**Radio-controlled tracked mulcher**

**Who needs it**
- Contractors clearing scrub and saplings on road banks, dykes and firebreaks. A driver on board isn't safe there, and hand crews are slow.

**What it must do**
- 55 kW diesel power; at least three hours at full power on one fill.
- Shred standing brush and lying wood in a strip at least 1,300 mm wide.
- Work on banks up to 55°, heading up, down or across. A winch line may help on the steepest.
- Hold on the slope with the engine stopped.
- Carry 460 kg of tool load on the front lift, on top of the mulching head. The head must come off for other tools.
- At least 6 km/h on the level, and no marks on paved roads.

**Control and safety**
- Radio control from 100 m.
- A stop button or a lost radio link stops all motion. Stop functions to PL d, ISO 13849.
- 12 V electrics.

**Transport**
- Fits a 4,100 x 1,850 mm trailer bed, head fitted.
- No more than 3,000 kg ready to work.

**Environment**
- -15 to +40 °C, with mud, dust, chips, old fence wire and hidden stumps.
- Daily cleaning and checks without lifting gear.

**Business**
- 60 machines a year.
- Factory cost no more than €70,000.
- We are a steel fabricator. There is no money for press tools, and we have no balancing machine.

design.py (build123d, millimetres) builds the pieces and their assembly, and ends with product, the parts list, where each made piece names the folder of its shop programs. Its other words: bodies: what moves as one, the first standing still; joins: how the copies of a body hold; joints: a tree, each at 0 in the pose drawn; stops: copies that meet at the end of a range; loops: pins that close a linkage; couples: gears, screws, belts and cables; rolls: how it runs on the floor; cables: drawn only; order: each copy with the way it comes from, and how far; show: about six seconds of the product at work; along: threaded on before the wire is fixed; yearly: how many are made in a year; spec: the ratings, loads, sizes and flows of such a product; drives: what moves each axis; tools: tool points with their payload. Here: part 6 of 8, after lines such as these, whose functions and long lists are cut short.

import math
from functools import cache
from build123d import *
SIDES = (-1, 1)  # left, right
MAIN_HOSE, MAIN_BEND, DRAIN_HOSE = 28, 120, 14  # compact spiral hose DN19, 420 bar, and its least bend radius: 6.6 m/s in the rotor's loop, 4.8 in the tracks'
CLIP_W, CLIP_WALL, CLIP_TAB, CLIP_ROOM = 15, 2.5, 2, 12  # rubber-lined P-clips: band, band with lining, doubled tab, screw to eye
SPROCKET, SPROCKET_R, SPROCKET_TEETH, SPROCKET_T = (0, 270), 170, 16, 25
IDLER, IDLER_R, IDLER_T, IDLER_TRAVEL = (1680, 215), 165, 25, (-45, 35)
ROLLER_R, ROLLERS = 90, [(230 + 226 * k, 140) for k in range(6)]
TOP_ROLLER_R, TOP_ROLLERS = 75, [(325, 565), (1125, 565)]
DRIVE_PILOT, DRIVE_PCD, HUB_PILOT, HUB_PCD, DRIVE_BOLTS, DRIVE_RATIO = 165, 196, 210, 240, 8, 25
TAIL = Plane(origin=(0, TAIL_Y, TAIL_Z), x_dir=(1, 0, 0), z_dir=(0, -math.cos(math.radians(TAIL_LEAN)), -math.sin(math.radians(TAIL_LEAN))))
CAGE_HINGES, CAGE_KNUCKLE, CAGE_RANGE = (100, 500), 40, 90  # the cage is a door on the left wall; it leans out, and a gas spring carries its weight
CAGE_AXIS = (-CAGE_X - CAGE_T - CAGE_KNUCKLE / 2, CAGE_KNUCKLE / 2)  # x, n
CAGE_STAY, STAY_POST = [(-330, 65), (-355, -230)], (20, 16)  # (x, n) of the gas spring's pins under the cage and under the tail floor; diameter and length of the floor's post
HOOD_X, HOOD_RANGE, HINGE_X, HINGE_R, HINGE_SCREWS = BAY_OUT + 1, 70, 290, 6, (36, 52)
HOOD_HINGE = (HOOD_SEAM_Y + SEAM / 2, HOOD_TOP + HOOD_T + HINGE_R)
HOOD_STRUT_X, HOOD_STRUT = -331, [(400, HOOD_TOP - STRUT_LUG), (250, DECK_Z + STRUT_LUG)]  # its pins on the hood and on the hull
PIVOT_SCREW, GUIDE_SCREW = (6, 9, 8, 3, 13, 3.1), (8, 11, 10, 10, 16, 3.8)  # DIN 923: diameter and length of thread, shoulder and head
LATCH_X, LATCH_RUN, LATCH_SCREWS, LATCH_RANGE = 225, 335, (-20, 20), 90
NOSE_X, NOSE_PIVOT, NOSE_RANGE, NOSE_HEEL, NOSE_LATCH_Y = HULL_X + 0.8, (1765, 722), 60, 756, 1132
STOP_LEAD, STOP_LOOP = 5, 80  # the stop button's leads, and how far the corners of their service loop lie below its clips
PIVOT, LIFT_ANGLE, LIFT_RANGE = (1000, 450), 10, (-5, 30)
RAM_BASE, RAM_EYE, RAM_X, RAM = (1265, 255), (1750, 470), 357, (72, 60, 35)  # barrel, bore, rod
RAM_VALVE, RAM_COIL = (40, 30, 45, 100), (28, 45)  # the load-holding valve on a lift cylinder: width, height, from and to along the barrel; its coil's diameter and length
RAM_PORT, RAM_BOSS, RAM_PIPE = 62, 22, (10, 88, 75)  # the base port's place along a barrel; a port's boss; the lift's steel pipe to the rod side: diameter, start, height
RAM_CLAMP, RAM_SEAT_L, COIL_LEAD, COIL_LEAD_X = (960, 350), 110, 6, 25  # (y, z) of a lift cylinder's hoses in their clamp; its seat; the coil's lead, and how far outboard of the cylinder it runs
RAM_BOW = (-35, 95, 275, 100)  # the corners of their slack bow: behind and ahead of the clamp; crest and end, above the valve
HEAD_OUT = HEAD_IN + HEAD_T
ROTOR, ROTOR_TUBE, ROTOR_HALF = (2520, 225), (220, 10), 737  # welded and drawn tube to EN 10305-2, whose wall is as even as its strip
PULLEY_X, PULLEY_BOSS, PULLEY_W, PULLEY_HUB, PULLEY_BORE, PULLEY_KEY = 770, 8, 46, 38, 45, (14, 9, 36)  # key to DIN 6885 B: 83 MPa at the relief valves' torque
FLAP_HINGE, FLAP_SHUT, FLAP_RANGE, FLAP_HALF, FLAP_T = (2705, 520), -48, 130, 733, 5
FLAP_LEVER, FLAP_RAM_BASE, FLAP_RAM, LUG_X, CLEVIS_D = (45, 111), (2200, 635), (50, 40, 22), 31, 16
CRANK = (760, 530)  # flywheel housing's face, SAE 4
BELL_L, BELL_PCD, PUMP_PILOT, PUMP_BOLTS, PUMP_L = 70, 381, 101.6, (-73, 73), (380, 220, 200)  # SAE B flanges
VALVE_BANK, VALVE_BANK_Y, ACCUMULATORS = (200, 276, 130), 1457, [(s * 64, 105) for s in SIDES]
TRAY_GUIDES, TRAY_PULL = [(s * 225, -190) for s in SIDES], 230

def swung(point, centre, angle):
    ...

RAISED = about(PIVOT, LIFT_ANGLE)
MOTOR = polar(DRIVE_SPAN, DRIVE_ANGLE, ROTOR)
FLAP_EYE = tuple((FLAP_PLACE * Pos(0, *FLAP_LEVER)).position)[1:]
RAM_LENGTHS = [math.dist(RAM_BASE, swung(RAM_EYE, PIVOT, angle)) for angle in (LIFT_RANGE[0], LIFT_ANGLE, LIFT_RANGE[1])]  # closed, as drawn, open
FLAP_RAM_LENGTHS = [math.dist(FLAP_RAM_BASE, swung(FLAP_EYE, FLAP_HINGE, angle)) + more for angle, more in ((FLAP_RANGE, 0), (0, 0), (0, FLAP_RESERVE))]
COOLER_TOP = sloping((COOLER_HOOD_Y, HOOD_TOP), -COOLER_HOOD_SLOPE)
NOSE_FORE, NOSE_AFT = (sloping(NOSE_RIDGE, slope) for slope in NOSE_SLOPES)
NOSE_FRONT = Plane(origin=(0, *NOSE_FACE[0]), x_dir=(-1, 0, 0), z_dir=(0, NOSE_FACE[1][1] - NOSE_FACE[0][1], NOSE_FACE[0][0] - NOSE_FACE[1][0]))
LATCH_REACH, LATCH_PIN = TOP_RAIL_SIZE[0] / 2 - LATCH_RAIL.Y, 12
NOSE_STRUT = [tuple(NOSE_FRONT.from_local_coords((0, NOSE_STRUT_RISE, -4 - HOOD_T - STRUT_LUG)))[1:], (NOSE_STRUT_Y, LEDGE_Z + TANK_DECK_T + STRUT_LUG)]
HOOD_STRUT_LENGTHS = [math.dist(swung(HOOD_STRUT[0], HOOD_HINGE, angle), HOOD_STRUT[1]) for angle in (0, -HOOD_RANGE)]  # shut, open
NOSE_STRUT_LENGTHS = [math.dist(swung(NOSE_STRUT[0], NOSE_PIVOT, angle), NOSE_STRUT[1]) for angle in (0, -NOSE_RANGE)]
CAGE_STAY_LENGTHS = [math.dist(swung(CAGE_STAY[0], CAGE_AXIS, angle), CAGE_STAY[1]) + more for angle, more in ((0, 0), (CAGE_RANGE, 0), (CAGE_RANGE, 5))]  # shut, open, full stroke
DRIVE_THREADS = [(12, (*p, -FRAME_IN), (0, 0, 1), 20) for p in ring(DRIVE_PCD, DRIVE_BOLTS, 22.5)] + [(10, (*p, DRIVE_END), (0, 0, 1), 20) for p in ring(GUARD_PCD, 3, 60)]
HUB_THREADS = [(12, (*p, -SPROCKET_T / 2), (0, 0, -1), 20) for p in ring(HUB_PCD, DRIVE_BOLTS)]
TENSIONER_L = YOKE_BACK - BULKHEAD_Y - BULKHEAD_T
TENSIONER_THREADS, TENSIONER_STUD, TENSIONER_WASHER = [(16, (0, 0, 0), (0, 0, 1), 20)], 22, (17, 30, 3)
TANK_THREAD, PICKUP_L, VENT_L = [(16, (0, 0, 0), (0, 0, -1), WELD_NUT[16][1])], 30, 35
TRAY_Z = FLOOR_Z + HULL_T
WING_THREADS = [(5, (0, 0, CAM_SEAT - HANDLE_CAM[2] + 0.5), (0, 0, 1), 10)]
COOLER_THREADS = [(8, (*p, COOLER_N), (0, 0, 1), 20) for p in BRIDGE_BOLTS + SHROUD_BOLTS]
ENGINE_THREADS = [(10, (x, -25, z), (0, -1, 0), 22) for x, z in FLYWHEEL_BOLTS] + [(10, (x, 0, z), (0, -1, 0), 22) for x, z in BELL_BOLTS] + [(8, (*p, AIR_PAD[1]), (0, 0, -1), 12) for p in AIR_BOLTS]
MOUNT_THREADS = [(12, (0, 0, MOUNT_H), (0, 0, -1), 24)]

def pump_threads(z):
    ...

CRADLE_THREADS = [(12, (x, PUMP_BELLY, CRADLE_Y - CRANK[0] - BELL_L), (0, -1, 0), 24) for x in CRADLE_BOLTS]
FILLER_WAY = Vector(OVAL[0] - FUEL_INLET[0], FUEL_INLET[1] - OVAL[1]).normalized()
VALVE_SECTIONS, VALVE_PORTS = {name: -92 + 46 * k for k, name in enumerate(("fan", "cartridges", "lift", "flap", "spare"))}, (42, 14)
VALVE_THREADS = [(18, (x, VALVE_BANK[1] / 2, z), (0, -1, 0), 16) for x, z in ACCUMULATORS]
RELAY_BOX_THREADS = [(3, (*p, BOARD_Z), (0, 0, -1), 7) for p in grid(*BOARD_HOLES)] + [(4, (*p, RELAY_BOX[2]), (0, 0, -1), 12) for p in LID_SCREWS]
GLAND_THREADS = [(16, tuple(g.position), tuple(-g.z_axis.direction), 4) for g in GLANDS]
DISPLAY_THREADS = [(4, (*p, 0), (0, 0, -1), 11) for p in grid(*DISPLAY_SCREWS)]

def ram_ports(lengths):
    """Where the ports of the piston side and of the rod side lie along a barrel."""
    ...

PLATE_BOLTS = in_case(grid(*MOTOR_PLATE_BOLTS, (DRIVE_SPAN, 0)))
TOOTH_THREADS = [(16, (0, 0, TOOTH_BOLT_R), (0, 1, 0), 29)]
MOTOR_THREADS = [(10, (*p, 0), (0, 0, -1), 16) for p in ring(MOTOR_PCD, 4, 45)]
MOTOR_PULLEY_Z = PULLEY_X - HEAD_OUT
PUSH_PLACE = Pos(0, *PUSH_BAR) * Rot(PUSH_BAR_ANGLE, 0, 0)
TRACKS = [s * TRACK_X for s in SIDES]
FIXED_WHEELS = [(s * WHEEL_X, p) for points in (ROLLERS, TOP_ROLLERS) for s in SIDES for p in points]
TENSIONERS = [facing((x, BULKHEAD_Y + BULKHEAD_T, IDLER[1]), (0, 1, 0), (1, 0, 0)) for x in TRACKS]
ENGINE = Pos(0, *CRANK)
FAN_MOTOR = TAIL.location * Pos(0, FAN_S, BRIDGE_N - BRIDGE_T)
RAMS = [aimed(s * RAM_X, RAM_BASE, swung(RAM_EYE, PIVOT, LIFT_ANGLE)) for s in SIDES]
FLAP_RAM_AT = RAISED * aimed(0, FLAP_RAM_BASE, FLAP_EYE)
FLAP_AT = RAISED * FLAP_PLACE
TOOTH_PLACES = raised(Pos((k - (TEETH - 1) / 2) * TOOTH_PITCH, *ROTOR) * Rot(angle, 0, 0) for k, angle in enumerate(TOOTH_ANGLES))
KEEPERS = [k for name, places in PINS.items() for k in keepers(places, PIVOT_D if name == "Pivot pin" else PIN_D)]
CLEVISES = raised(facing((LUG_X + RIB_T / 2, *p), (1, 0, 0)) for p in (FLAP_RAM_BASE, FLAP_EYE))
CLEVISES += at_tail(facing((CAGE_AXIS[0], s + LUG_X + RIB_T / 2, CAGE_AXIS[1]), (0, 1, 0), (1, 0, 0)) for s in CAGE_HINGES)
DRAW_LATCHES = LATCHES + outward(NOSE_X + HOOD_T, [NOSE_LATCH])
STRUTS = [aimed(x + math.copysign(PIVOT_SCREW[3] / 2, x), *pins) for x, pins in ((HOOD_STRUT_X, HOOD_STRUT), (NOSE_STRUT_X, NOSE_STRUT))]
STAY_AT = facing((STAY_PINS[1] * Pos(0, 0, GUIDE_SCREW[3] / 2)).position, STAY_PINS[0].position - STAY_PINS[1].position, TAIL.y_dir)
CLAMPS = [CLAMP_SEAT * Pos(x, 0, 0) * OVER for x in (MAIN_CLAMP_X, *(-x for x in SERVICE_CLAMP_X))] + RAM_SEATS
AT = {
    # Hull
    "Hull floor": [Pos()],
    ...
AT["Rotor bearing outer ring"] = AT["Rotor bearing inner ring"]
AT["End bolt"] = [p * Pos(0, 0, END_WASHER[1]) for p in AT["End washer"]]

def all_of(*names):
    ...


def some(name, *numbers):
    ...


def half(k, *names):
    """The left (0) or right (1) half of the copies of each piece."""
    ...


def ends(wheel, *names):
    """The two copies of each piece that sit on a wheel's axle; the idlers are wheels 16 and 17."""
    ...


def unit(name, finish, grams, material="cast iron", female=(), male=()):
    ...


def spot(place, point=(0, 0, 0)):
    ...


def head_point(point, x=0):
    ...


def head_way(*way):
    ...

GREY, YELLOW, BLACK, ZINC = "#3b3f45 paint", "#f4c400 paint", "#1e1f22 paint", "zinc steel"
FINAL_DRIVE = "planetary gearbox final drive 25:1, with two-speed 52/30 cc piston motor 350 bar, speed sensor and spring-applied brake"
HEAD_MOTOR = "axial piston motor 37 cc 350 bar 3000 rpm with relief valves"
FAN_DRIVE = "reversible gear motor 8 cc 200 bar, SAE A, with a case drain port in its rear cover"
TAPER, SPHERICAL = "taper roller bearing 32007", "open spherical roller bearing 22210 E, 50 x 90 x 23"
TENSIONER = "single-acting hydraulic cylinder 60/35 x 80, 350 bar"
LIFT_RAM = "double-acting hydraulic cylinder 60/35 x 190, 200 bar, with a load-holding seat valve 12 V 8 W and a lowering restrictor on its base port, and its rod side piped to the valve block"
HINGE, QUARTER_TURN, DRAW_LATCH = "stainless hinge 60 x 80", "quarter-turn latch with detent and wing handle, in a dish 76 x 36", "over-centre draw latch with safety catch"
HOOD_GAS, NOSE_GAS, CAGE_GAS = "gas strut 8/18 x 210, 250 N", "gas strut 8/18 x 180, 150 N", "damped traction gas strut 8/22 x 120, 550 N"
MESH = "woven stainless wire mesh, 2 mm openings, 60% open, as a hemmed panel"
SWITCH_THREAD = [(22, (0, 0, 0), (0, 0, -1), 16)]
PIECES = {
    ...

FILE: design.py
    **{name: unit("U-section edge trim for 6 mm plate, NBR", "black rubber", grams, "rubber NBR") for name, grams in (("Track window trim", 38), ("Lift window trim", 18), ("Fender trim", 15), ("Deck trim", 13))},
    "Main clamp": unit("twin hose clamp DIN 3015-3 4D 28/28, black PA, with steel cover plate", "black plastic", 105, "PA6"),
    "Service clamp": unit("twin hose clamp DIN 3015-3 1D 12/12, black PA, with steel cover plate", "black plastic", 40, "PA6"),
    **{name: unit(f"rubber-lined P-clip {d} x {CLIP_W}, for M6", ZINC, grams, "steel") for name, d, grams in (("Drain clip", DRAIN_HOSE, 12), ("Cable clip", 2 * STOP_LEAD, 10), ("Coil clip", COIL_LEAD, 8))},
    "Grease nipple": unit("grease nipple DIN 71412 A M6", ZINC, 3, "steel", male=[(6, (0, 0, 0), (0, 0, -1), 5.5)]),
    "Bearing nipple": unit("angled grease nipple DIN 71412 C M6 on a 20 mm extension", ZINC, 15, "steel", male=[(6, (0, 0, 0), (0, 0, -1), 5.5)]),
    **{name: unit(kind, "black rubber", grams, "rubber NBR") for name, kind, grams in (
        ("Vent grommet", "rubber grommet 13 x 20 for 6 mm plate, NBR", 3), ("Cover plug", "blind rubber grommet 22 for 3 mm plate, NBR", 4), ("Bay plug", "blind rubber grommet 44 for 4 mm plate, NBR", 15))},
    "Fuel pickup": unit("diesel pick-up M16 with dip tube, air shut-off valve and bonded seal", ZINC, 110, "steel", male=TANK_THREAD),
    "Tank vent": unit("roll-over float vent valve M16 for 8 mm hose, open to 70 degrees, with filter and 20 mbar vacuum relief", BLACK, 60, "aluminium", male=TANK_THREAD),
    "Drain valve": unit("drain valve M16 with hose spigot and bonded seal", ZINC, 60, "steel", male=TANK_THREAD),
    "Fuel sender": unit("hydrostatic fuel level sensor M16, 5 V, with bonded seal", "stainless steel", 70, "stainless steel", male=TANK_THREAD),
    "Wheel seal": unit("cassette seal for mud 45 x 62 x 10 NBR", "black rubber", 45, "rubber NBR"),
    "Locating ring": unit("bearing locating ring 90 x 4", "steel", 33, "steel"),
    **{name: unit(f"shoulder screw DIN 923 M{size[0]} x {size[3]}", ZINC, grams, "steel", male=[(size[0], (0, 0, 0), (0, 0, -1), size[1])])
       for name, size, grams in (("Pivot screw", PIVOT_SCREW, 6), ("Guide screw", GUIDE_SCREW, 16), ("Stay screw", GUIDE_SCREW, 16))},
    "Battery fuse": unit("battery terminal clamp with fuse 300 A and insulating cover", "red plastic", 160, "PA6"),
    "Feed fuse": unit("sealed fuse holder with fuse 30 A", "black plastic", 45, "PA6"),
    "Clevis clip": {"bought": "DIN6799 12"},
    "Gland": {"bought": "GLAND M16"},
    **{name: unit("large washer ISO 7093 M12", ZINC, 22, "steel") for name in ("Stud washer", "Fan washer")},
    "Track": unit("rubber track 280 x 72 x 64 with steel core bars", "#2a2a2b rubber", 92000, "rubber"),
    "Drive case": unit(FINAL_DRIVE, BLACK, 25000, female=DRIVE_THREADS),
    "Drive hub": unit(FINAL_DRIVE, GREY, 21000, female=HUB_THREADS),
    "Drive rotor": unit(FINAL_DRIVE, "steel", 4000, "steel"),
    "Tensioner barrel": unit(TENSIONER, BLACK, 2700, "steel", female=TENSIONER_THREADS),
    "Tensioner rod": unit(TENSIONER, "chrome", 1550, "steel", male=[(16, (0, 0, TENSIONER_L), (0, 0, 1), TENSIONER_STUD)]),
    "Lift barrel": unit(LIFT_RAM, BLACK, 6500, "steel"),
    "Lift rod": unit(LIFT_RAM, "chrome", 4800, "steel"),
    "Flap barrel": unit("double-acting hydraulic cylinder 40/22 x 220, 200 bar, with load-holding valve", BLACK, 2700, "steel"),
    "Flap rod": unit("double-acting hydraulic cylinder 40/22 x 220, 200 bar, with load-holding valve", "chrome", 1500, "steel"),
    "Engine": unit("four-cylinder turbo diesel engine 2.5 l, 55 kW at 2500 rpm, with starter, 14 V 90 A alternator, controller and sensors", "#55595e paint", 250000, female=ENGINE_THREADS),
    "Engine mount": unit("cone engine mount 100 kg", BLACK, 650, "steel", female=MOUNT_THREADS),
    "Coupling": unit("flexible flywheel coupling 400 N m, SAE B spline", "black plastic", 5500, "steel"),
    "Bell housing": unit("pump mounting housing SAE 4 to SAE B", "aluminium", 6500, "aluminium", female=pump_threads(BELL_L)),
    "Travel pump": unit("tandem closed-circuit piston pump 2 x 33 cc 350 bar, with 12 V proportional coils", BLACK, 42000, female=pump_threads(PUMP_L[0]) + CRADLE_THREADS),
    "Tool pump": unit("closed-circuit piston pump 45 cc 350 bar, with 12 V proportional coils and pressure sensor", BLACK, 27000, female=pump_threads(PUMP_L[1])),
    "Gear pump": unit("triple gear pump 16 + 8 + 6 cc 200 bar, SAE B, with a 30 bar relief valve on the charge section", "aluminium", 9000, "aluminium"),
    "Air cleaner": unit("two-stage air cleaner with pre-cleaner and service lid", "black plastic", 3000, "PP"),
    "Silencer": unit("oxidation catalyst and silencer in an insulating jacket, with bellows elbow", "stainless steel", 14000, "stainless steel"),
    "Fuel filler": unit("diesel filler elbow for 38 mm hose, with non-return flap and sealed, unvented cap", BLACK, 550, "aluminium"),
    "Cooler": unit("combined water and oil cooler 660 x 660, with 3 bar cold-oil bypass", BLACK, 36000, "aluminium", female=COOLER_THREADS),
    "Header tank": unit("flat coolant expansion tank 1.7 l with 1 bar filler cap", "white plastic", 450, "PP"),
    "Screen mesh": unit(f"{MESH} 690 x 640", "#2c2e30 paint", 900, "stainless steel"),
    "Side mesh": unit(f"{MESH} 590 x 270", BLACK, 250, "stainless steel"),
    "Fan motor": unit(FAN_DRIVE, "aluminium", 2600, "aluminium"),
    "Fan shaft": unit(FAN_DRIVE, "steel", 800, "steel", male=[(12, (0, 0, 69), (0, 0, 1), 18)]),
    "Fan": unit("axial fan 500, seven blades on a keyed aluminium hub", BLACK, 2400, "aluminium"),
    "Valve bank": unit("proportional valve bank 12 V: four double-acting sections with 200 bar relief, the lift's with a float cartridge, and a pilot block with its own 30 bar inlet: "
                       "brake and speed cartridges that drain when off, and for each tensioner a check valve, a 330 bar relief and a bleed valve", "steel", 23000, female=VALVE_THREADS),
    "Accumulator": unit("accumulator 1 l 350 bar, precharged to 250 bar", BLACK, 4800, "steel", male=[(18, (0, 0, 0), (0, 0, -1), 14)]),
    "Return filter": unit("tank-top return filter 10 micron, with gasket", "aluminium", 1600, "aluminium"),
    "Breather": unit("pressurising filler breather 0.3 bar with gasket, oil level and temperature sensor", "black plastic", 500, "PA6"),
    "Battery": unit("starter battery 12 V 72 Ah, LB3", "black plastic", 17000, "PP"),
    "Controller": unit("mobile safety controller PL d, 12 V, with CAN, inclinometer, stop input and 24 current-controlled outputs of 3 A", "aluminium", 900, "aluminium"),
    "Receiver": unit("radio receiver 870 MHz 12 V 3 W with CAN and stop contact", "#f4c400 plastic", 450, "PA6"),
    "Aerial": unit("flexible half-wave aerial 870 MHz, for a 22 mm hole", "grey plastic", 110, "PA6", male=SWITCH_THREAD),
    "Beacon": unit("amber LED flashing beacon 12 V 4 W, IP67, for a 22 mm hole", "#f08a00 plastic", 80, "PC", male=SWITCH_THREAD),
    "Horn": unit("disc horn 12 V 18 W, 105 dB, on its bracket", BLACK, 320, "steel"),
    "Relay box": unit("enclosure IP66 190 x 120 x 54", "light grey plastic", 260, "PC", female=RELAY_BOX_THREADS + GLAND_THREADS),
    "Relay box lid": unit("lid for enclosure IP66 190 x 120", "clear", 110, "PC"),
    "Display": unit("colour display 4.3 inch 12 V 3 W with CAN", "#9aa7ad plastic", 350, "PC", female=DISPLAY_THREADS),
    "Stop button": unit("latching emergency stop button 22 mm, two positive-opening contacts, 6 A", "red plastic", 70, "PA6", male=SWITCH_THREAD),
    "Key switch": unit("key switch 22 mm, 12 V 30 A", "chrome", 80, "zinc", male=SWITCH_THREAD),
    "Isolator": unit("battery isolator switch 12 V 250 A", "red plastic", 180, "PA6", male=SWITCH_THREAD),
    "Ring nut": unit("ring nut M22 x 1.5", "black plastic", 4, "PA6", female=[(22, (0, 0, 0), (0, 0, 1), 6)]),
    "Hood handle": unit(QUARTER_TURN, BLACK, 80, "zinc"),
    "Handle wing": unit(QUARTER_TURN, BLACK, 40, "zinc", female=WING_THREADS),
    "Handle cam": unit("flat cam 70 for a quarter-turn latch, 8 mm square", ZINC, 37, "steel"),
    "Hinge base": unit(HINGE, "stainless steel", 75, "stainless steel"),
    "Hinge leaf": unit(HINGE, "stainless steel", 60, "stainless steel"),
    "Hood strut tube": unit(HOOD_GAS, BLACK, 170, "steel"),
    "Hood strut rod": unit(HOOD_GAS, "chrome", 180, "steel"),
    "Nose strut tube": unit(NOSE_GAS, BLACK, 150, "steel"),
    "Nose strut rod": unit(NOSE_GAS, "chrome", 135, "steel"),
    "Cage stay tube": unit(CAGE_GAS, BLACK, 260, "steel"),
    "Cage stay rod": unit(CAGE_GAS, "chrome", 130, "steel"),
    "Hood latch": unit(DRAW_LATCH, "blackened steel", 75, "steel"),
    "Latch hook": unit(DRAW_LATCH, "blackened steel", 85, "steel"),
    **{name: unit(f"{kind} M{d}, stud end ISO 9974-2 with NBR face seal, 400 bar", ZINC, grams, "steel", male=[(d, (0, 0, 0), (0, 0, -1), 14)]) for name, kind, d, grams in (
        ("Main coupler", "screw coupling DN19", 33, 850), ("Main adaptor", "hose adaptor DN19", 33, 290), ("Service coupler", "quick coupling", 18, 140), ("Service adaptor", "hose adaptor", 18, 90))},
    "Tooth": unit("carbide-tipped mulcher tooth, 42 wide, M16", "steel", 560, "steel", female=TOOTH_THREADS),
    "Rotor bearing inner ring": unit(SPHERICAL, "steel", 260, "steel"),
    "Rotor bearing outer ring": unit(SPHERICAL, "steel", 370, "steel"),
    "Shaft seal": unit("radial shaft seal with dust lip, DIN 3760 AS 60 x 80 x 8 FKM", "black rubber", 30, "rubber FKM"),
    "Pulley key": unit("parallel key DIN 6885 B 14 x 9 x 36", "steel", 36, "steel"),
    "Rotor pulley": unit("toothed pulley 14M, 48 teeth", "blackened steel", 7400, "steel"),
    "Motor pulley": unit("toothed pulley 14M, 40 teeth", "blackened steel", 5600, "steel"),
    "Drive belt": unit("toothed belt 14M 1568 x 37, carbon cord", "black rubber", 460, "rubber"),
    "Head motor": unit(HEAD_MOTOR, BLACK, 13000, female=MOTOR_THREADS),
    "Head motor shaft": unit(HEAD_MOTOR, "steel", 4000, "steel", female=[(16, (0, 0, MOTOR_PULLEY_Z + PULLEY_HUB - 1), (0, 0, -1), 30)]),
}

FENDER_NUTS, SKIRT_NUTS, BELLY_NUTS = (all_of("Weld nut M8")[a:b] for a, b in ((0, 3), (3, 9), (9, 17)))
FUEL_FITTINGS = [["Filler nipple-1", "Return nipple-2", "Suction nipple-3", *some("Weld nut M16", 1, 2, 3, 4)], ["Return nipple-1", "Return nipple-3", "Suction nipple-4", *some("Weld nut M16", 5, 6, 7)]]
DECK_FITTINGS = ["Suction nipple-1", "Suction nipple-2", "Weld nut M16-8"]
CLIP_SCREWS = all_of("Clip screw, thread lock")
SUCTION_PARTS = ("Suction hood", "Suction end", "Suction baffle")
INNER_SADDLES, OUTER_SADDLES = ([[ends(n, "Axle saddle")[k ^ inner] for n, (x, p) in enumerate(FIXED_WHEELS) if x * s > 0] for k, s in enumerate(SIDES)] for inner in (1, 0))

# MAG welds, made in jigs before painting
WELDS = [
    ("Hull side", "Hull floor"), ("Hull side", "Nose plate"), ("Nose plate", "Hull floor"), ("Hull doubler", "Hull side"), ("Hull side", ["Cross tube-1"]), ("Hull side", ["Cross tube-2"]),
    ("Lift cheek", ["Cross tube-2"]), ("Cheek tie", "Hull side"), ("Cheek tie", "Lift cheek"), ("Engine bearer", "Hull side"), ("Tank ledge", "Hull side"),
    (all_of("Console left", "Console right"), "Hull side"), ("Fender", "Hull side"), ("Tail floor", "Hull side"), ("Bay wall", "Fender"), ("Bay wall", "Tail floor"), ("Bay wall", "Lift cheek"),
    ("Tail wall", "Bay wall"), ("Tail wall", "Tail floor"),
    ("Frame inner plate", ["Cross tube-1"]), ("Frame inner plate", ["Cross tube-2"]), ("Frame roof", "Frame inner plate"), ("Frame roof", "Frame outer plate"), ("Frame bulkhead", "Frame roof"),
    ("Frame bulkhead", "Frame inner plate"), ("Frame bulkhead", "Frame outer plate"), (some("Upper rail", 2, 3), "Frame inner plate"), (some("Upper rail", 1, 4), "Frame outer plate"),
    ("Frame rib", "Frame outer plate"), ("Roller strip", "Frame outer plate"), ("Idler wheel", "Idler hub"), ("Motor guard", "Frame inner plate"), ("Motor guard", ["Cross tube-1"]), ("Yoke leg", "Yoke back"),
    ("Frame arch", "Frame inner plate"), ("Frame arch", "Frame roof"), ("Frame arch", "Frame outer plate"), ("Hose guard", "Hull side"), ("Hose guard", "Frame inner plate"), ("Mount pad", ["Cross tube-2"]),
    ("Guard side", "Motor guard"), ("Guard side", ["Cross tube-1"]),
    (sum(INNER_SADDLES, []), "Frame inner plate"), (sum(OUTER_SADDLES, []), "Frame outer plate"), (ends(16, "Axle saddle") + ends(17, "Axle saddle"), "Yoke leg"),
    (FENDER_NUTS, some("Fender", 1, 2, 2)), (SKIRT_NUTS, "Head shell"), (BELLY_NUTS, "Hull floor"), ("Strut lug", ["Engine hood-1", "Fender-1", "Nose face-1", "Tank deck-1", "Nose face-1"]),
    (all_of("Fuel shell left", "Fuel shell right"), "Fuel floor"), ("Fuel end", all_of("Fuel shell left", "Fuel shell right")), ("Fuel end", "Fuel floor"),
    (FUEL_FITTINGS[0], "Fuel shell left"), (FUEL_FITTINGS[1], "Fuel shell right"), (DECK_FITTINGS, "Tank deck"), ("Hose nipple", "Oil back"),
    (all_of("Oil shell", "Oil end", "Oil back"), "Tank deck"), (all_of("Oil end", "Oil back"), "Oil shell"),
    ("Tank pad", "Oil shell"), ("Battery stop", "Battery tray"), ("Side rim", "Head side right"), ("Shroud ring", "Shroud plate"), ("Tail pipe", "Tail pipe flange"), (all_of("Hoop sleeve", "Foot sleeve"), "Hoop tube"),
    ("Nose hood fore", "Nose hood aft"), ("Nose face", "Nose hood fore"), ("Nose lip", "Nose hood fore"),
    ("Cage bar", ["Cage side-1"]), ("Cage bar", ["Cage side-2"]), ("Cage rib", some("Cage bar", 1, 2, 3)), ("Cage rib", some("Cage bar", 2, 3, 4)), (all_of("Top rib middle", "Top rib outer"), ["Cage bar-4"]),
    (all_of("Top rib middle", "Top rib outer", "Cage side"), "Top rail"), ("Cage tie", "Cage side"), ("Screen", "Cage side"), ("Cage knuckle", ["Cage side-1"]), ("Cage lug", ["Bay wall-1"]),
    (all_of("Inner arm", "Outer arm"), "Cross member"), ("Pivot sleeve", "Inner arm"), ("Pivot sleeve", "Outer arm"), ("Block seat", ["Inner arm-1", "Outer arm-1"]),
    ("Arm web", "Inner arm"), ("Arm web", "Outer arm"), ("Head web", "Head shell"), (some("Head web", 3, 4), "Head hood"), (some("Lifting lug", 1, 2), "Head shell"),
    ("Hitch hook", "Hitch plate"), ("Ear guide", "Hitch ear"), *((name, all_of("Head side left", "Head side right")) for name in ("Flap stop", "Upper side rib", "Lower side rib")),
    ("Head shell", "Head hood"), (all_of("Head side left", "Head side right"), "Head hood"), (all_of("Head side left", "Head side right", "Motor bay", "Motor bay end", "Hose post", "Hitch ear", "Ram lug"), "Head shell"),
    (all_of("Head side left", "Motor bay end", "Hose post") + ["Lifting lug-3"], "Motor bay"), ("Hitch ear", "Hitch plate"), (all_of("Jack lug", "Cover post"), "Head side left"),
    ("Skid plate", "Skid sole"), ("Balance weight", "Rotor tube"), ("Rotor disc", "Rotor tube"), ("Tooth holder", "Rotor tube"), ("Cover rim", "Cover lid"),
    ("Flap knuckle", "Flap tube"), ("Flap plate", "Flap tube"), (all_of("Flap rib", "Flap lever"), "Flap plate"), ("Flap lever", "Flap tube"),
    ("Upright", "Push bar"), ("Gusset", "Push bar"), ("Gusset", "Upright"), ("Hose hanger", "Push bar"),
    (half(0, "Tow eye"), "Hull side"), (half(1, "Tow eye"), "Hull floor"), ("Vent bracket", "Bay wall"), (["Stay post-1"], "Tail floor"), (some("Stay post", 2, 3), "Oil shell"), ("Cage stud", ["Cage bar-1"]),
    (all_of(*SUCTION_PARTS), "Tank deck"), (all_of(*SUCTION_PARTS[1:]), "Suction hood"), ("Guard lug", "Shroud ring"), ("Main seat", ["Inner arm-2", "Outer arm-2"]), ("Bay rib", "Motor bay"),
    ("Clamp seat", "Cheek tie"), ("Clamp seat", "Hull side"), ("Ram hose seat", "Hull side"),
]
PRESS_FITS = [
    ("Bearing inner ring", all_of("Roller axle", "Idler axle")), ("Bearing outer ring", all_of("Track roller", "Top roller", "Idler hub")), ("Pivot bush", "Pivot sleeve"), ("Flap bush", "Flap knuckle"),
    ("Rotor bearing inner ring", all_of("Drive stub", "Free stub")), ("Shaft seal", all_of("Bearing housing", "Fixed cap")), ("Wheel seal", all_of("Track roller", "Top roller", "Idler hub")),
]

# Bodies and joints

X_AXIS, SIDE_NAMES = [1, 0, 0], ("left", "right")
ROLLER_COPIES = all_of("Track roller", "Top roller")
ROLLER_NAMES = [f"{side} {kind} {k + 1}" for kind, points in (("roller", ROLLERS), ("top roller", TOP_ROLLERS)) for side in SIDE_NAMES for k in range(len(points))]

BODIES = {
    "hull": ["Hull floor-1"],
    "lift": all_of(
        "Cross member", "Inner arm", "Outer arm", "Pivot sleeve", "Pivot bush", "Block seat", "Service block", "Main block", "Block bolt", "Service coupler", "Service adaptor", "Main coupler",
        "Main adaptor", "Rod pin", "Flap pin", "Head hood", "Head shell", "Head side left", "Head side right", "Side rim", "Motor bay", "Motor bay end", "Hose post", "Lifting lug", "Hitch ear", "Hitch plate",
        "Hitch shim", "Hitch bolt", "Hitch nut", "Ram lug", "Jack lug", "Jack screw", "Jack nut", "Cover post", "Counter blade", "Blade bolt", "Skirt", "Skirt bar", "Skirt bolt", "Skid plate", "Skid sole", "Skid bolt",
        "Bearing housing", "Shaft seal", "Rotor bearing outer ring", "Fixed cap", "Floating cap", "Housing bolt", "Motor plate", "Motor plate washer", "Motor plate bolt", "Head motor", "Motor bolt", "Drive belt",
        "Cover lid", "Cover rim", "Cover bolt", "Upright", "Upright bolt", "Push bar", "Gusset", "Hose hanger") + half(1, "Keeper", "Keeper bolt") + ["Clevis pin-1", "Clevis clip-1"]
    + half(0, "Grease nipple") + SKIRT_NUTS + all_of("Arm web", "Head web", "Hitch hook", "Ear guide", "Flap stop", "Locating ring", "Upright shim", "Upper side rib", "Lower side rib", "Side bolt")
    + all_of("Bearing nipple", "Wrap ring", "Cover plug", "Bay rib", "Bay plug", "Bay cover", "Bay frame", "Bay screw", "Main seat", "Main bolt"),
    "rotor": all_of("Rotor tube", "Rotor disc", "Balance weight", "Drive stub", "Free stub", "Stub bolt", "Tooth holder", "Tooth", "Tooth bolt", "Rotor bearing inner ring", "Stub spacer", "Pulley key", "Rotor pulley")
    + some("End washer", 1, 2) + some("End bolt", 1, 2),
    "rotor motor": ["Head motor shaft-1", "Motor pulley-1", "End washer-3", "End bolt-3"],
    "flap": all_of("Flap tube", "Flap knuckle", "Flap bush", "Flap plate", "Flap rib", "Flap lever") + ["Clevis pin-2", "Clevis clip-2"] + half(1, "Grease nipple"),
    "flap barrel": ["Flap barrel-1"],
    "flap rod": ["Flap rod-1"],
    "fan": all_of("Fan shaft", "Fan", "Fan washer", "Fan nut"),
    "engine hood": all_of("Engine hood", "Hinge leaf", "Hood handle", "Handle screw", "Handle nut") + half(1, "Hinge screw", "Hinge nut") + ["Strut lug-1", "Pivot screw-1"],
    "nose hood": all_of("Nose hood fore", "Nose hood aft", "Nose face", "Nose lip", "Stop button") + half(1, "Hood latch", "Latch screw", "Latch nut") + ["Ring nut-1", "Strut lug-3", "Pivot screw-3"]
    + ["Strut lug-5", "Cable clip-2", CLIP_SCREWS[2]],
    "cage": all_of("Cage side", "Cage bar", "Cage rib", "Top rib middle", "Top rib outer", "Top rail", "Cage tie", "Cage knuckle", "Screen", "Screen mesh", "Screen screw", "Screen nut", "Cage stud") + ["Stay screw-1"],
    "cage stay": ["Cage stay tube-1"],
    "cage stay rod": ["Cage stay rod-1"],
    **{name: [copy, *ends(k, "Bearing outer ring", "Wheel seal")] for k, (name, copy) in enumerate(zip(ROLLER_NAMES, ROLLER_COPIES))},
}


def hinge(name, on, at, axis=X_AXIS, **more):
    return {"name": name, "type": "hinge", "on": on, "moves": name, "at": list(at), "axis": list(axis), **more}


def slide(name, on, place, span):
    return {"name": name, "type": "slide", "on": on, "moves": name, "at": spot(place), "axis": list(place.z_axis.direction), "range": list(span)}


def ram_swing(base, eye_at, centre, angles, drawn):
    """How far a cylinder's barrel swings while its eye goes through angles."""
    def heading(angle):
        y, z = swung(eye_at, centre, angle)
        return math.degrees(math.atan2(z - base[1], y - base[0]))
    turns = [heading(angles[0] + (angles[1] - angles[0]) * k / 20) - heading(drawn) for k in range(21)]
    return [min(turns), max(turns)]


JOINTS = [
    hinge("lift", "hull", (0, *PIVOT), range=[a - LIFT_ANGLE for a in LIFT_RANGE]),
    hinge("flap", "lift", head_point(FLAP_HINGE), range=[0, FLAP_RANGE]),
    hinge("flap barrel", "lift", head_point(FLAP_RAM_BASE), range=ram_swing(FLAP_RAM_BASE, FLAP_EYE, FLAP_HINGE, (0, FLAP_RANGE), 0)),
    slide("flap rod", "flap barrel", FLAP_RAM_AT, (FLAP_RAM_LENGTHS[0] - FLAP_RAM_LENGTHS[1], 0)),
    hinge("rotor", "lift", head_point(ROTOR)),
    hinge("rotor motor", "lift", head_point(MOTOR, -HEAD_OUT)),
    hinge("fan", "hull", spot(FAN_MOTOR), TAIL.z_dir),
    *(hinge(name, "hull", (x, *p)) for name, (x, p) in zip(ROLLER_NAMES, FIXED_WHEELS)),
]
LOOPS = [{"between": ["flap rod", "flap"], "at": head_point(FLAP_EYE), "axis": X_AXIS}]
COUPLES = [{"follows": "rotor", "drive": "rotor motor", "between": ["Rotor pulley-1", "Motor pulley-1"], "belt": "Drive belt-1"}]
STOPS = [{"joint": "flap rod", "at": JOINTS[3]["range"][0], "between": ["Flap rod-1", "Flap barrel-1"]}, *({"joint": name, "at": 0, "between": ["Flap plate-1", "Flap stop-1"]} for name in ("flap", "flap rod"))]
# The cylinders' brakes are their load-holding valves; in float, the lift's are opened to tank and the head rides on its skids.
DRIVEN = [
    {"joint": "lift", "by": ["Lift barrel-1", "Lift rod-1"], "rated": 22000, "peak": 27000, "speed": 8, "brake": True},  # two cylinders of 60 at 160 and 200 bar, on an arm of 265 at least; 15 l/min
    {"joint": "flap", "by": ["Flap barrel-1", "Flap rod-1"], "rated": 630, "peak": 780, "speed": 45, "brake": True},  # the rod side at 160 and 200 bar, on an arm of 45 at least
    {"joint": "rotor motor", "by": ["Head motor-1", "Head motor shaft-1"], "rated": 150, "peak": 195, "speed": 16900},  # 2,820 rpm: the rotor makes 2,350, its tips 47 m/s
    {"joint": "fan", "by": ["Fan motor-1", "Fan shaft-1"], "rated": 16, "peak": 22, "speed": 13500},
]
for k, side in enumerate(SIDE_NAMES):
    x, n = TRACKS[k], k + 1
    BODIES |= {
        f"{side} track": half(k, "Drive hub", "Sprocket", "Sprocket bolt"),
        f"{side} travel motor": half(k, "Drive rotor"),
        f"{side} tensioner": half(k, "Tensioner rod", "Yoke back", "Yoke leg", "Idler axle", "Idler screw") + ends(16 + k, "Bearing inner ring", "Axle saddle") + half(k, "Idler collar")
        + some("Bearing shim", 17 + k),
        f"{side} idler": half(k, "Idler wheel", "Idler hub") + ends(16 + k, "Bearing outer ring", "Wheel seal"),
        f"{side} lift barrel": half(k, "Lift barrel"),
        f"{side} lift rod": half(k, "Lift rod"),
    }
    JOINTS += [
        hinge(f"{side} track", "hull", (x, *SPROCKET)),
        hinge(f"{side} travel motor", "hull", (x, *SPROCKET)),
        slide(f"{side} tensioner", "hull", TENSIONERS[k], IDLER_TRAVEL),
        hinge(f"{side} idler", f"{side} tensioner", (x, *IDLER)),
        hinge(f"{side} lift barrel", "hull", spot(RAMS[k]), range=ram_swing(RAM_BASE, RAM_EYE, PIVOT, LIFT_RANGE, LIFT_ANGLE)),
        slide(f"{side} lift rod", f"{side} lift barrel", RAMS[k], (RAM_LENGTHS[0] - RAM_LENGTHS[1], RAM_LENGTHS[2] - RAM_LENGTHS[1])),
    ]
    LOOPS.append({"between": [f"{side} lift rod", "lift"], "at": head_point(RAM_EYE, SIDES[k] * RAM_X), "axis": X_AXIS})
    STOPS += [{"joint": f"{side} lift rod", "at": v, "between": [f"Lift rod-{n}", f"Lift barrel-{n}"]} for v in JOINTS[-1]["range"]]
    STOPS += [{"joint": f"{side} tensioner", "at": v, "between": [f"Tensioner rod-{n}", f"Tensioner barrel-{n}"]} for v in IDLER_TRAVEL]
    COUPLES.append({"follows": f"{side} travel motor", "drive": f"{side} track", "ratio": -DRIVE_RATIO, "between": [f"Drive rotor-{n}", f"Drive hub-{n}"], "unit": True})
    wheels = [(name, copy) for name, copy in zip(ROLLER_NAMES, ROLLER_COPIES) if name.startswith(side)] + [(f"{side} idler", f"Idler wheel-{n}")]
    COUPLES += [{"follows": name, "drive": f"{side} track", "between": [copy, f"Sprocket-{n}"], "belt": f"Track-{n}"} for name, copy in wheels]
    DRIVEN += [
        {"joint": f"{side} track", "by": [f"Drive case-{n}", f"Drive hub-{n}"], "rated": 2600, "peak": 3600, "speed": 610, "brake": True},  # the fast range: 30 cc x 25 at 250 and 350 bar, 7 km/h; 52 cc gives 4 km/h
        # Charge oil at 30 bar tensions the belt (8.5 kN) and is locked in by a check valve. Each side's accumulator takes none below 250 bar, which is more than
        # the 52 cc range makes in reverse at 350 bar (6,240 N m, 34 kN in the belt, 65 kN on the idler); full recoil gives 300 bar
        {"joint": f"{side} tensioner", "by": [f"Tensioner barrel-{n}", f"Tensioner rod-{n}"], "rated": 70000, "peak": 85000, "speed": 10},
    ]

# Hoods and cage open by hand, once their two latches are open
for k, (name, piece, pivot, angle, pins, lengths, seat) in enumerate((
    ("engine hood", "Hood strut", HOOD_HINGE, HOOD_RANGE, HOOD_STRUT, HOOD_STRUT_LENGTHS, ["Hood handle-1", "Bay wall-1"]),
    ("nose hood", "Nose strut", NOSE_PIVOT, NOSE_RANGE, NOSE_STRUT, NOSE_STRUT_LENGTHS, ["Nose hood aft-1", "Striker-3"]),
)):
    tube, piston, strut, stroke = f"{name} strut", f"{name} strut rod", all_of(f"{piece} tube", f"{piece} rod"), lengths[1] - lengths[0]
    BODIES |= {tube: strut[:1], piston: strut[1:]}
    JOINTS += [
        hinge(name, "hull", (0, *pivot), (-1, 0, 0), range=[0, angle], after={f"{side} {name} latch": LATCH_RANGE for side in SIDE_NAMES}, holds_by=strut),
        hinge(tube, name, spot(STRUTS[k]), range=ram_swing(*pins, pivot, (0, angle), 0)),
        slide(piston, tube, STRUTS[k], (0, stroke)),
    ]
    LOOPS.append({"between": [piston, "hull"], "at": spot(STRUTS[k], (0, 0, lengths[0])), "axis": X_AXIS})
    STOPS += [{"joint": joint, "at": at, "between": between} for joint, end in ((name, angle), (piston, stroke)) for at, between in ((0, seat), (end, strut))]
JOINTS += [
    hinge("cage", "hull", spot(AT["Cage knuckle"][0]), -TAIL.y_dir, range=[0, CAGE_RANGE], after={f"{side} cage latch": LATCH_RANGE for side in SIDE_NAMES}, holds_by=all_of("Cage stay tube", "Cage stay rod")),
    hinge("cage stay", "hull", spot(STAY_AT), -TAIL.y_dir, range=ram_swing(CAGE_STAY[1], CAGE_STAY[0], CAGE_AXIS, (0, CAGE_RANGE), 0)),
    slide("cage stay rod", "cage stay", STAY_AT, (0, CAGE_STAY_LENGTHS[1] - CAGE_STAY_LENGTHS[0])),
]
LOOPS.append({"between": ["cage stay rod", "cage"], "at": spot(STAY_AT, (0, 0, CAGE_STAY_LENGTHS[0])), "axis": list(TAIL.y_dir)})
STOPS += [{"joint": joint, "at": at, "between": between} for joint, end in (("cage", CAGE_RANGE), ("cage stay rod", JOINTS[-1]["range"][1]))
          for at, between in ((0, ["Screen-1", "Tail wall-1"]), (end, ["Cage side-1", "Cage lug-1"]))]
for k, side in enumerate(SIDE_NAMES):
    for name, on, n in ((f"{side} cage latch", "hull", k + 1), (f"{side} nose hood latch", "nose hood", k + 3)):
        place = DRAW_LATCHES[n - 1]
        BODIES[name] = some("Latch hook", n)
        JOINTS.append(hinge(name, on, spot(place, (0, 0, LATCH_PIN)), -place.x_axis.direction, range=[0, LATCH_RANGE], holds_by=[f"Latch hook-{n}", f"Hood latch-{n}"]))
    BODIES[f"{side} engine hood latch"] = half(k, "Handle wing", "Handle cam", "Cam screw")
    JOINTS.append(hinge(f"{side} engine hood latch", "engine hood", spot(AT["Handle cam"][k]), (-1, 0, 0), range=[0, LATCH_RANGE], holds_by=half(k, "Handle wing", "Hood handle")))

# Order of assembly

UP, DOWN, FORE, AFT = (0, 0, 1), (0, 0, -1), (0, 1, 0), (0, -1, 0)
OUT = [(s, 0, 0) for s in SIDES]


def put(what, way=None, travel=400):
    """One step for each copy, or for each group named with @."""
    names = all_of(what) if isinstance(what, str) and what in AT else [what] if isinstance(what, str) else what
    return [{"put": [name], **({"from": list(way), "travel": travel} if way else {})} for name in names]


def together(names, way, travel=400):
    return [{"put": names, "from": list(way), "travel": travel}]


def sides(*names, travel=400, way=1):
    """The left copies come from the left and the right ones from the right, or from the middle if way is -1."""
    return [step for name in names for k in (0, 1) for step in together(half(k, name), OUT[k if way > 0 else 1 - k], travel)]


def fit(*what, travel=120):
    """Screws, pins and rings, each along its own axis."""
    steps = []
    for names in what:
        ways = {}
        for copy in all_of(names) if isinstance(names, str) else names:
            name, number = copy.rsplit("-", 1)
            ways.setdefault(tuple(round(v, 6) + 0.0 for v in AT[name][int(number) - 1].z_axis.direction), []).append(copy)
        steps += [step for way, group_copies in ways.items() for step in together(group_copies, way, travel)]
    return steps


def each(*what, travel=120):
    """Screws and nuts that go in one by one."""
    return [step for names in what for copy in (all_of(names) if isinstance(names, str) else names) for step in fit([copy], travel=travel)]


def steer(names, *moves):
    """A way in of several straight moves, given from its place outward."""
    return [{"put": names, "path": [list(move) for move in moves]}]


def keep(*numbers):
    """A keeper slides sideways into its pin's slot, and is bolted."""
    return [step for k in numbers for place in [KEEPERS[k - 1]] for step in
            steer(some("Keeper", k), place.y_axis.direction * -10, place.z_axis.direction * 60) + each(some("Keeper bolt", 2 * k - 1, 2 * k), travel=40)]


def laid_on(*names):
    return [{"put": [copy], "in_place": "wound"} for copy in all_of(*names)]


def group(name, *steps):
    return [{"group": name, "steps": [step for some_steps in steps for step in some_steps]}]


def bearings(wheel, collars):
    rings = [step for k in (0, 1) for step in together(ends(wheel, "Bearing inner ring")[k:k + 1] + ends(wheel, "Bearing outer ring")[k:k + 1], OUT[k], 100)]
    return fit(some("Bearing shim", wheel + 1)) + rings + fit(ends(wheel, "Wheel seal"), collars)


def units(way, numbers, *names):
    """Bought units that move, each with its fixed and its moving part."""
    return [step for n in numbers for step in together([f"{name}-{n}" for name in names], way or tuple(AT[names[0]][n - 1].z_axis.direction), 100)]


HEAD_UP, HEAD_DOWN, HEAD_FORE, HEAD_AFT = (head_way(*way) for way in (UP, DOWN, FORE, AFT))
TAIL_UP, TAIL_OUT, TAIL_IN = tuple(TAIL.y_dir), tuple(TAIL.z_dir), tuple(-TAIL.z_dir)
FLAP_OUT = tuple(FLAP_AT.z_axis.direction)

ORDER = [
    *put("Hull floor"), *sides("Hull side"), *put("Nose plate", FORE), *sides("Hull doubler", way=-1, travel=100), *together(all_of("Cross tube"), OUT[1], 1100), *sides("Ram hose seat", "Lift cheek"),
    *put("Cheek tie", UP), *put("Clamp seat", UP), *put("Engine bearer", UP, 500), *put("Tank ledge", UP), *put(all_of("Console left", "Console right"), UP), *put("Fender", UP), *put("Tail floor", TAIL_UP),
    *put("Tail wall", TAIL_OUT), *sides("Bay wall"), *fit(FENDER_NUTS, BELLY_NUTS, travel=40), *put("Mount pad", UP, 900), *sides("Hose guard"),
    *put("Strut lug-2", UP, 600), *put("Cage lug", OUT[0]), *put("Vent bracket", UP), *fit("Tow eye", ["Stay post-1"]),
]
for k, side in enumerate(SIDE_NAMES):
    ORDER += group(f"{side} outer plate", put(half(k, "Frame outer plate")), fit(OUTER_SADDLES[k]), put(some("Upper rail", 1 + 3 * k), OUT[1 - k]))
    ORDER += group(f"{side} track frame", put(half(k, "Frame inner plate")), fit(INNER_SADDLES[k]), put(some("Upper rail", 2 + k), OUT[k]), put(half(k, "Frame roof", "Frame arch", "Frame bulkhead"), OUT[k]),
                   put(f"@{side} outer plate", OUT[k]), put(half(k, "Frame rib", "Roller strip"), OUT[k]), put(half(k, "Motor guard", "Guard side"), OUT[1 - k]))
    ORDER += put(f"@{side} track frame", OUT[k])
ORDER += laid_on("Track window trim", "Lift window trim", "Fender trim") + fit("Vent grommet", "Tank vent")
ORDER += fit("Drain clip", CLIP_SCREWS[:1], ["Cable clip-1"], CLIP_SCREWS[1:2], "Coil clip", CLIP_SCREWS[3:], "Main clamp", "Main clamp bolt",
             *(some(name, n) for n in range(1, len(CLAMPS)) for name in ("Service clamp", "Service clamp bolt")))
ORDER += together(all_of("Slide liner"), FORE) + together(all_of("Wear rail"), FORE) + fit("Rail washer", "Rail bolt") + sides("Frame hatch") + fit("Hatch screw")
for k, side in enumerate(SIDE_NAMES):
    ORDER += group(f"{side} idler wheel", put(half(k, "Idler hub")), put(half(k, "Idler wheel"), OUT[k]), put(half(k, "Idler axle"), OUT[k]), bearings(16 + k, half(k, "Idler collar")))
    ORDER += group(f"{side} idler unit", put(half(k, "Yoke back")), put(half(k, "Yoke leg") + ends(16 + k, "Axle saddle"), FORE),
                   together(half(k, "Tensioner barrel", "Tensioner rod"), AFT), put(f"@{side} idler wheel", FORE), fit(half(k, "Idler screw")))
    ORDER += put(f"@{side} idler unit", FORE, 700) + fit(half(k, "Tensioner washer"), half(k, "Tensioner bolt")) + together(half(k, "Drive case", "Drive hub", "Drive rotor"), OUT[k], 500)
    ORDER += group(f"{side} fuel tank", put(half(k, "Fuel floor")), put(half(k, "Fuel end"), UP), put(f"Fuel shell {side}", UP), fit(FUEL_FITTINGS[k], half(k, "Fuel pickup"), travel=140))
ORDER += [step for k, s in enumerate(SIDES) for bolt in half(k, "Drive bolt") for step in steer([bolt], (-190 * s, 0, 0), (0, 0, -400))] + sides("Sprocket") + fit("Sprocket bolt")
ORDER += put("Motor cover", DOWN) + fit("Guard bolt", travel=50)
ORDER += put(["@left fuel tank", "@right fuel tank"], UP, 500) + fit("Fuel tank bolt") + fit("Fuel sender", some("Drain valve", 1, 2), travel=40)
for k, (name, copy) in enumerate(zip(ROLLER_NAMES, ROLLER_COPIES)):
    ORDER += group(f"{name} unit", put(copy), put(f"Roller axle-{k + 1}", OUT[1]), bearings(k, ends(k, "Collar")))
    ORDER += put([f"@{name} unit", f"Axle shim-{k + 1}"], UP if "top" in name else DOWN) + each(ends(k, "Roller bolt"), travel=50)
ORDER += [
    *group("lift frame", put("Cross member"), put("Inner arm", HEAD_AFT), sides("Arm web", "Outer arm", "Pivot sleeve"), put(all_of("Block seat", "Main seat"), HEAD_UP), fit("Pivot bush", half(0, "Grease nipple"), travel=60),
           put(all_of("Service block", "Main block"), HEAD_UP), fit("Block bolt", "Main bolt", "Service coupler", "Main coupler", travel=140), steer(all_of("Service adaptor", "Main adaptor"), Vector(HEAD_AFT) * 25, Vector(HEAD_UP) * 300)),
    *put("@lift frame", FORE, 1200), *fit("Pivot pin", travel=170), *(step for k in (0, 1) for step in together(half(k, "Lift barrel", "Lift rod"), DOWN, 700)),
    *fit("Base pin", "Rod pin", travel=170), *keep(*range(1, 7)),
    *put("Valve bank", UP, 900), *fit("Valve bolt"), *(step for copy in all_of("Accumulator") for step in steer([copy], (0, 16, 0), (0, 0, 200), (0, -150, 700))),
    *group("fan unit", put("Fan bridge"), together(all_of("Fan motor", "Fan shaft"), TAIL_IN), put("Fan guard", TAIL_OUT), fit("Fan motor bolt", "Fan motor nut"), put("Fan", TAIL_OUT), fit("Fan washer", "Fan nut")),
    *group("shroud", put("Shroud plate"), put(all_of("Shroud ring", "Guard lug"), TAIL_IN)),
    *group("cooling pack", put("Cooler"), put("@shroud", TAIL_IN), fit("Shroud bolt"), put("@fan unit", TAIL_IN), fit("Bridge bolt", "Guard screw")),
    *put("@cooling pack", TAIL_UP, 1000), *fit("Cooler bolt", travel=40),
    *group("battery drawer", put("Battery tray"), put("Battery stop", UP), put("Bumper", AFT), fit("Bumper bolt", "Stud washer", "Bumper stud", "Bumper nut", "Stud nut"),
           put("Battery", UP), put("Battery strap", UP), fit("Strap bolt", "Battery fuse")),
    *put("@battery drawer", AFT), *steer(all_of("Guide screw"), (0, 0, 30), (0, TRAY_PULL, 0), (0, 0, 900)), *fit("Tray bolt"),
    *group("cage", put("Cage side-1"), put(all_of("Cage bar", "Cage tie", "Top rail"), OUT[1]), put(["Top rib outer-1", "Top rib middle-1", "Top rib outer-2"], OUT[1], 800),
           put("Cage side-2", OUT[1]), put("Cage rib", TAIL_OUT), put("Cage knuckle", OUT[0]), fit("Cage stud"), put("Screen", TAIL_IN), put("Screen mesh", tuple(-TAIL.y_dir), 750), fit("Screen screw", "Screen nut")),
    *put("@cage", TAIL_OUT), *fit(half(1, "Clevis pin")), *put(half(1, "Clevis clip"), OUT[0], 60),
    *steer(all_of("Cage stay tube", "Cage stay rod"), (-26, 0, 0), TAIL.y_dir * -40, TAIL.z_dir * 500), *fit("Stay screw", travel=40),
    *put("Feed fuse", UP, 600), *fit("Fuse screw"),
    *group("cooler top", put("Cooler hood"), units(None, (1, 2), "Hood latch", "Latch hook"), fit(half(0, "Latch screw"), half(0, "Latch nut"))), *put("@cooler top", tuple(COOLER_TOP.y_dir), 600),
    *sides("Side panel"), *sides("Side mesh", way=-1, travel=100), *fit("Panel screw", "Mesh nut", travel=40), *put("Header shelf", UP), *fit("Shelf bolt"), *put("Header tank", UP), *fit("Header screw"),
    *put("Horn", UP, 600), *fit("Horn bolt"),
    *together(all_of("Engine mount"), UP, 900), *fit("Mount bolt"),
    *group("power pack", put("Engine"), put("Coupling", FORE), fit("Coupling bolt"), put("Bell housing", FORE), fit("Bell bolt"), put("Travel pump", FORE), each(some("Pump bolt", 1, 2), travel=40),
           put("Tool pump", FORE), fit(some("Pump bolt", 3, 4), travel=40), put("Gear pump", FORE), fit(some("Pump bolt", 5, 6), travel=40), put("Pump cradle", DOWN), fit("Cradle bolt")),
    *put("@power pack", UP, 1000), *fit("Engine bolt"), *put("Air cleaner", UP), *fit("Air cleaner bolt", travel=30), *put("Silencer", UP, 600), *steer(["Silencer bolt-1"], (0, 0, 30), (0, -200, 0), (0, 0, 600)),
    *steer(["Silencer bolt-2"], (0, 0, 30), (-135, 0, 0), (0, 0, 600)),
    *group("relay unit", put("Relay box"), put("Relay board", OUT[0]), fit("Board screw", "Gland"), put("Relay box lid", OUT[0]), fit("Lid screw")),
    *group("oil tank", put("Tank deck"), fit(DECK_FITTINGS), put(["Strut lug-4", *all_of(*SUCTION_PARTS, "Oil end", "Oil back", "Oil shell", "Tank pad")], UP),
           fit("Hose nipple", some("Stay post", 2, 3), ["Drain valve-3"]), laid_on("Deck trim"), put(all_of("Return filter", "Breather", "Lift prop"), UP), fit("Pad bolt", "Prop bolt"),
           put("Electrics panel", UP), fit("Panel bolt"), put(["@relay unit", "Controller-1", "Receiver-1"], OUT[0]), fit("Unit screw")),
    *put("@oil tank", UP, 600), *fit("Deck bolt"), *put("Display", UP), *fit("Display screw", "Key switch"), *fit(["Ring nut-2"], travel=45),
    *group("roll hoop", put("Hoop tube"), fit("Hoop sleeve", "Foot sleeve"), put("Hoop plate-2", FORE), fit("Isolator", ["Ring nut-3"]), put("Hoop plate-1", AFT), fit("Hoop bolt", "Hoop nut")),
    *put("@roll hoop", UP, 800), *put("Hoop shim", DOWN, 700), *(step for k, s in enumerate(SIDES) for step in steer(half(k, "Hoop foot bolt"), (-220 * s, 0, 0), (0, -90, 0), (0, 0, 700))),
    *fit("Hoop foot nut", travel=95), *put("Belly cover", DOWN, 150), *fit("Belly bolt"),
    *group("bay hoods", put("Engine hood"), put("Strut lug-1", DOWN), units(UP, (1, 2), "Hinge base", "Hinge leaf"), fit(half(1, "Hinge screw"), half(1, "Hinge nut")),
           put("Front hood", FORE), fit(half(0, "Hinge screw"), half(0, "Hinge nut"), "Aerial", "Beacon", some("Ring nut", 4, 5)),
           units(None, (1, 2), "Hood handle", "Handle wing"), fit("Handle screw", "Handle nut"), sides("Handle cam", way=-1, travel=60), fit("Cam screw"),
           units(DOWN, [1], "Hood strut tube", "Hood strut rod"), fit(["Pivot screw-1"], travel=30)),
    *put("@bay hoods", UP, 700), *fit(["Pivot screw-2"], travel=130),
    *(step for k, s in enumerate(SIDES) for names in (some("Striker", k + 1), ends(k, "Striker screw")) for step in steer(names, (-230 * s, 0, 0), (0, 1100, 0), (0, 0, 300))),
    *group("nose hood", put("Nose hood fore"), put("Nose hood aft", AFT), put("Nose face", tuple(-NOSE_FORE.z_dir)), put("Nose lip", tuple(NOSE_FRONT.z_dir)), put(some("Strut lug", 3, 5), tuple(-NOSE_FRONT.z_dir)),
           fit("Stop button", ["Ring nut-1"]), fit(["Cable clip-2"], CLIP_SCREWS[2:3], travel=30), units(None, (3, 4), "Hood latch", "Latch hook"), fit(half(1, "Latch screw"), half(1, "Latch nut")),
           units(DOWN, [1], "Nose strut tube", "Nose strut rod"), fit(["Pivot screw-3"], travel=30)),
    *steer(["@nose hood"], (0, 10, 0), (0, 0, 600)), *fit(["Pivot screw-4"], travel=60), *fit(some("Pivot screw", 5, 6), travel=16), *put(half(1, "Striker"), FORE, 100), *fit(half(1, "Striker screw"), travel=30),
    *group("tail pipe", put("Tail pipe flange"), put("Tail pipe", OUT[1])), *put("@tail pipe", OUT[1]),
    *steer(["Fuel filler-1"], (-30, 0, 0), (0, 16 * FILLER_WAY.X, -16 * FILLER_WAY.Y), (-200, 0, 0)), *fit("Hood screw", travel=30), *laid_on("Track"),
    *group("rotor drum", put("Rotor tube"), fit("Rotor disc", "Tooth holder"),
           (step for copy, place in zip(all_of("Tooth"), TOOTH_PLACES) for step in put(copy, tuple(place.y_axis.direction))), fit("Tooth bolt", "Balance weight", "Wrap ring")),
    *group("flap unit", put("Flap tube"), sides("Flap knuckle"), put("Flap plate", FLAP_OUT), put(all_of("Flap rib", "Flap lever"), FLAP_OUT), fit("Flap bush", half(1, "Grease nipple"))),
    *group("motor unit", put("Motor plate"), together(all_of("Head motor", "Head motor shaft"), OUT[1]), fit("Motor bolt", "Motor pulley", ["End washer-3"], ["End bolt-3"])),
    *group("belt cover", put("Cover lid"), put("Cover rim", OUT[1])),
    *group("push frame", put("Push bar"), put("Hose hanger", OUT[1], 800), sides("Upright"), put("Gusset", tuple((RAISED * PUSH_PLACE).z_axis.direction))),
    *(step for k, side in enumerate(SIDE_NAMES) for step in group(f"{side} skid", put(half(k, "Skid sole")), put(half(k, "Skid plate"), HEAD_UP))
      + group(f"{side} housing", put(half(k, "Bearing housing")), fit(some("Shaft seal", k + 1), half(k, "Bearing nipple")))),
    *group("sealed cap", put("Fixed cap"), put("Shaft seal-3", OUT[0])),
    *group("shell", put("Head shell"), put(some("Head web", 1, 3), OUT[0], 800), put(some("Head web", 2, 4), OUT[1], 800), fit(SKIRT_NUTS, travel=40)),
    *group("head", put("Head hood"), put("@shell", OUT[1], 1600), put(all_of("Head side right", "Side rim"), OUT[1]), put("Motor bay end", HEAD_UP), put("Motor bay", OUT[0]), put("Head side left", OUT[0]),
           put(all_of("Hose post", "Lifting lug", "Ram lug", "Hitch ear"), HEAD_UP), put(all_of("Hitch plate", "Hitch hook"), HEAD_UP), sides("Ear guide", "Upper side rib", "Lower side rib", travel=100), put("Flap stop", HEAD_FORE), fit("Jack lug", "Cover post", "Bay rib"),
           put("Counter blade", HEAD_DOWN), fit("Blade bolt"), put("Skirt", HEAD_DOWN), put("Skirt bar", HEAD_DOWN), fit("Skirt bolt", travel=50),
           put("@rotor drum", HEAD_DOWN, 600), fit("Drive stub", "Free stub", "Stub bolt", travel=200), put("@left housing", OUT[0]), put("@right housing", OUT[1]), fit("Locating ring"),
           (step for k in (0, 1) for step in together(half(k, "Rotor bearing inner ring", "Rotor bearing outer ring"), OUT[k])),
           fit("Stub spacer", ["End washer-2"], ["End bolt-2"], "Floating cap"), put("@sealed cap", OUT[0]), fit("Housing bolt"), fit("Pulley key", travel=30),
           fit("Rotor pulley", ["End washer-1"], ["End bolt-1"]), put("@motor unit", OUT[0]),
           (step for copy, p in zip(all_of("Motor plate washer"), PLATE_BOLTS) for step in steer([copy], (-5, 0, 0), (Vector(head_point(p)) - Vector(head_point(MOTOR))).normalized() * 5, (-120, 0, 0))),
           fit("Motor plate bolt"), fit("Jack nut", travel=10), fit("Jack screw", travel=65), laid_on("Drive belt"),
           put("@belt cover", OUT[0]), fit("Cover bolt", "Cover plug", "Bay plug", "Bay cover", "Bay frame", "Bay screw"), put("@left skid", OUT[0]), put("@right skid", OUT[1]), fit("Skid bolt"),
           put("@flap unit", HEAD_FORE), fit("Flap pin"), keep(7, 8), together(all_of("Flap barrel", "Flap rod"), HEAD_UP), fit(half(0, "Clevis pin")),
           (step for copy, place in zip(half(0, "Clevis clip"), CLEVISES) for step in put(copy, tuple(-place.x_axis.direction), 30)),
           put("@push frame", HEAD_UP), put("Upright shim", HEAD_UP), fit("Upright bolt", "Side bolt")),
    *steer(["@head"], Vector(HEAD_UP) * 35, Vector(HEAD_FORE) * 400), *put("Hitch shim", HEAD_DOWN), *fit("Hitch bolt", travel=60),
    *(step for k in (0, 1) for nut in half(k, "Hitch nut") for step in steer([nut], (-30 * SIDES[k], 0, 0), Vector(HEAD_AFT) * 80, (0, 0, -500))),
]

# Hoses and cables

BEND = 3.6  # bend radius, in diameters
SLACK = "slack"


def run(d, *corners):
    """A hose or cable through its corners, each of them rounded. A corner on a moving body is (body, point).
    Round a corner (SLACK, point) it is fast to nothing: it swings in one free loop from the corner before to the one after."""
    stops = [c if isinstance(c[0], str) else ("hull", c) for c in corners]
    at = [Vector(*point) for body, point in stops]
    ways = [(b - a).normalized() for a, b in zip(at, at[1:])]
    route = [(stops[0][0], at[0], ways[0])]
    for (body, _), point, before, after in zip(stops[1:], at[1:], ways, ways[1:]):
        reach = (MAIN_BEND if d == MAIN_HOSE else BEND * d) * math.tan(math.radians(before.get_angle(after)) / 2)
        route += [(body, point - before * reach, before), (body, point + after * reach, after)] if reach > 1 else [(body, point, after)]
    route.append((stops[-1][0], at[-1], ways[-1]))
    return {"d": d, "finish": "black rubber", "through": [[body, list(point), list(way)] for body, point, way in route if body != SLACK]}


def port(place, point, way, lead, body="hull"):
    """A port on a unit, and the corner that lies straight out of it."""
    return [(body, spot(place, Vector(*point) + Vector(*way) * out)) for out in (0, lead)]


def into(*where, **more):
    return port(*where, **more)[::-1]


def on_lift(*points):
    return [("lift", spot(RAISED, p)) for p in points]


def pump_port(s, y, level, lead):
    return port(ENGINE, (s * 76, y - CRANK[0], level * 40), (s, 0, 0), lead)


def valve_port(s, row, outer, height):
    return port(AT["Valve bank"][0], (s * VALVE_PORTS[1 - outer], VALVE_SECTIONS[row], VALVE_BANK[2] + 12), UP, height - TRAY_Z - VALVE_BANK[2] - 12)


def ram_port(place, ram, lengths, end, lead, body):
    return into(place, (0, -ram[0] / 2 - 12, ram_ports(lengths)[end]), AFT, lead, body=body)


def on_ram(k, x, y, z):
    """A corner on a lift cylinder's barrel; x is measured outward."""
    return f"{SIDE_NAMES[k]} lift barrel", spot(RAMS[k], (SIDES[k] * x, y, z))


def bow_to_ram(k, x, z=RAM_CLAMP[1]):
    """From a clamp on the hull to the top of a lift cylinder's valve, in an upright bow between the arm's two plates that is still slack in float."""
    (behind, ahead, crest, end), top = RAM_BOW, -RAM[0] / 2 - RAM_VALVE[1]
    held = [(SIDES[k] * (RAM_X + x), RAM_CLAMP[0] + along, z) for along in (behind, 0, ahead)]
    return [*held, (SLACK, on_ram(k, x, top - crest, RAM_PORT)[1]), *(on_ram(k, x, top - out, RAM_PORT) for out in (end, 0))]
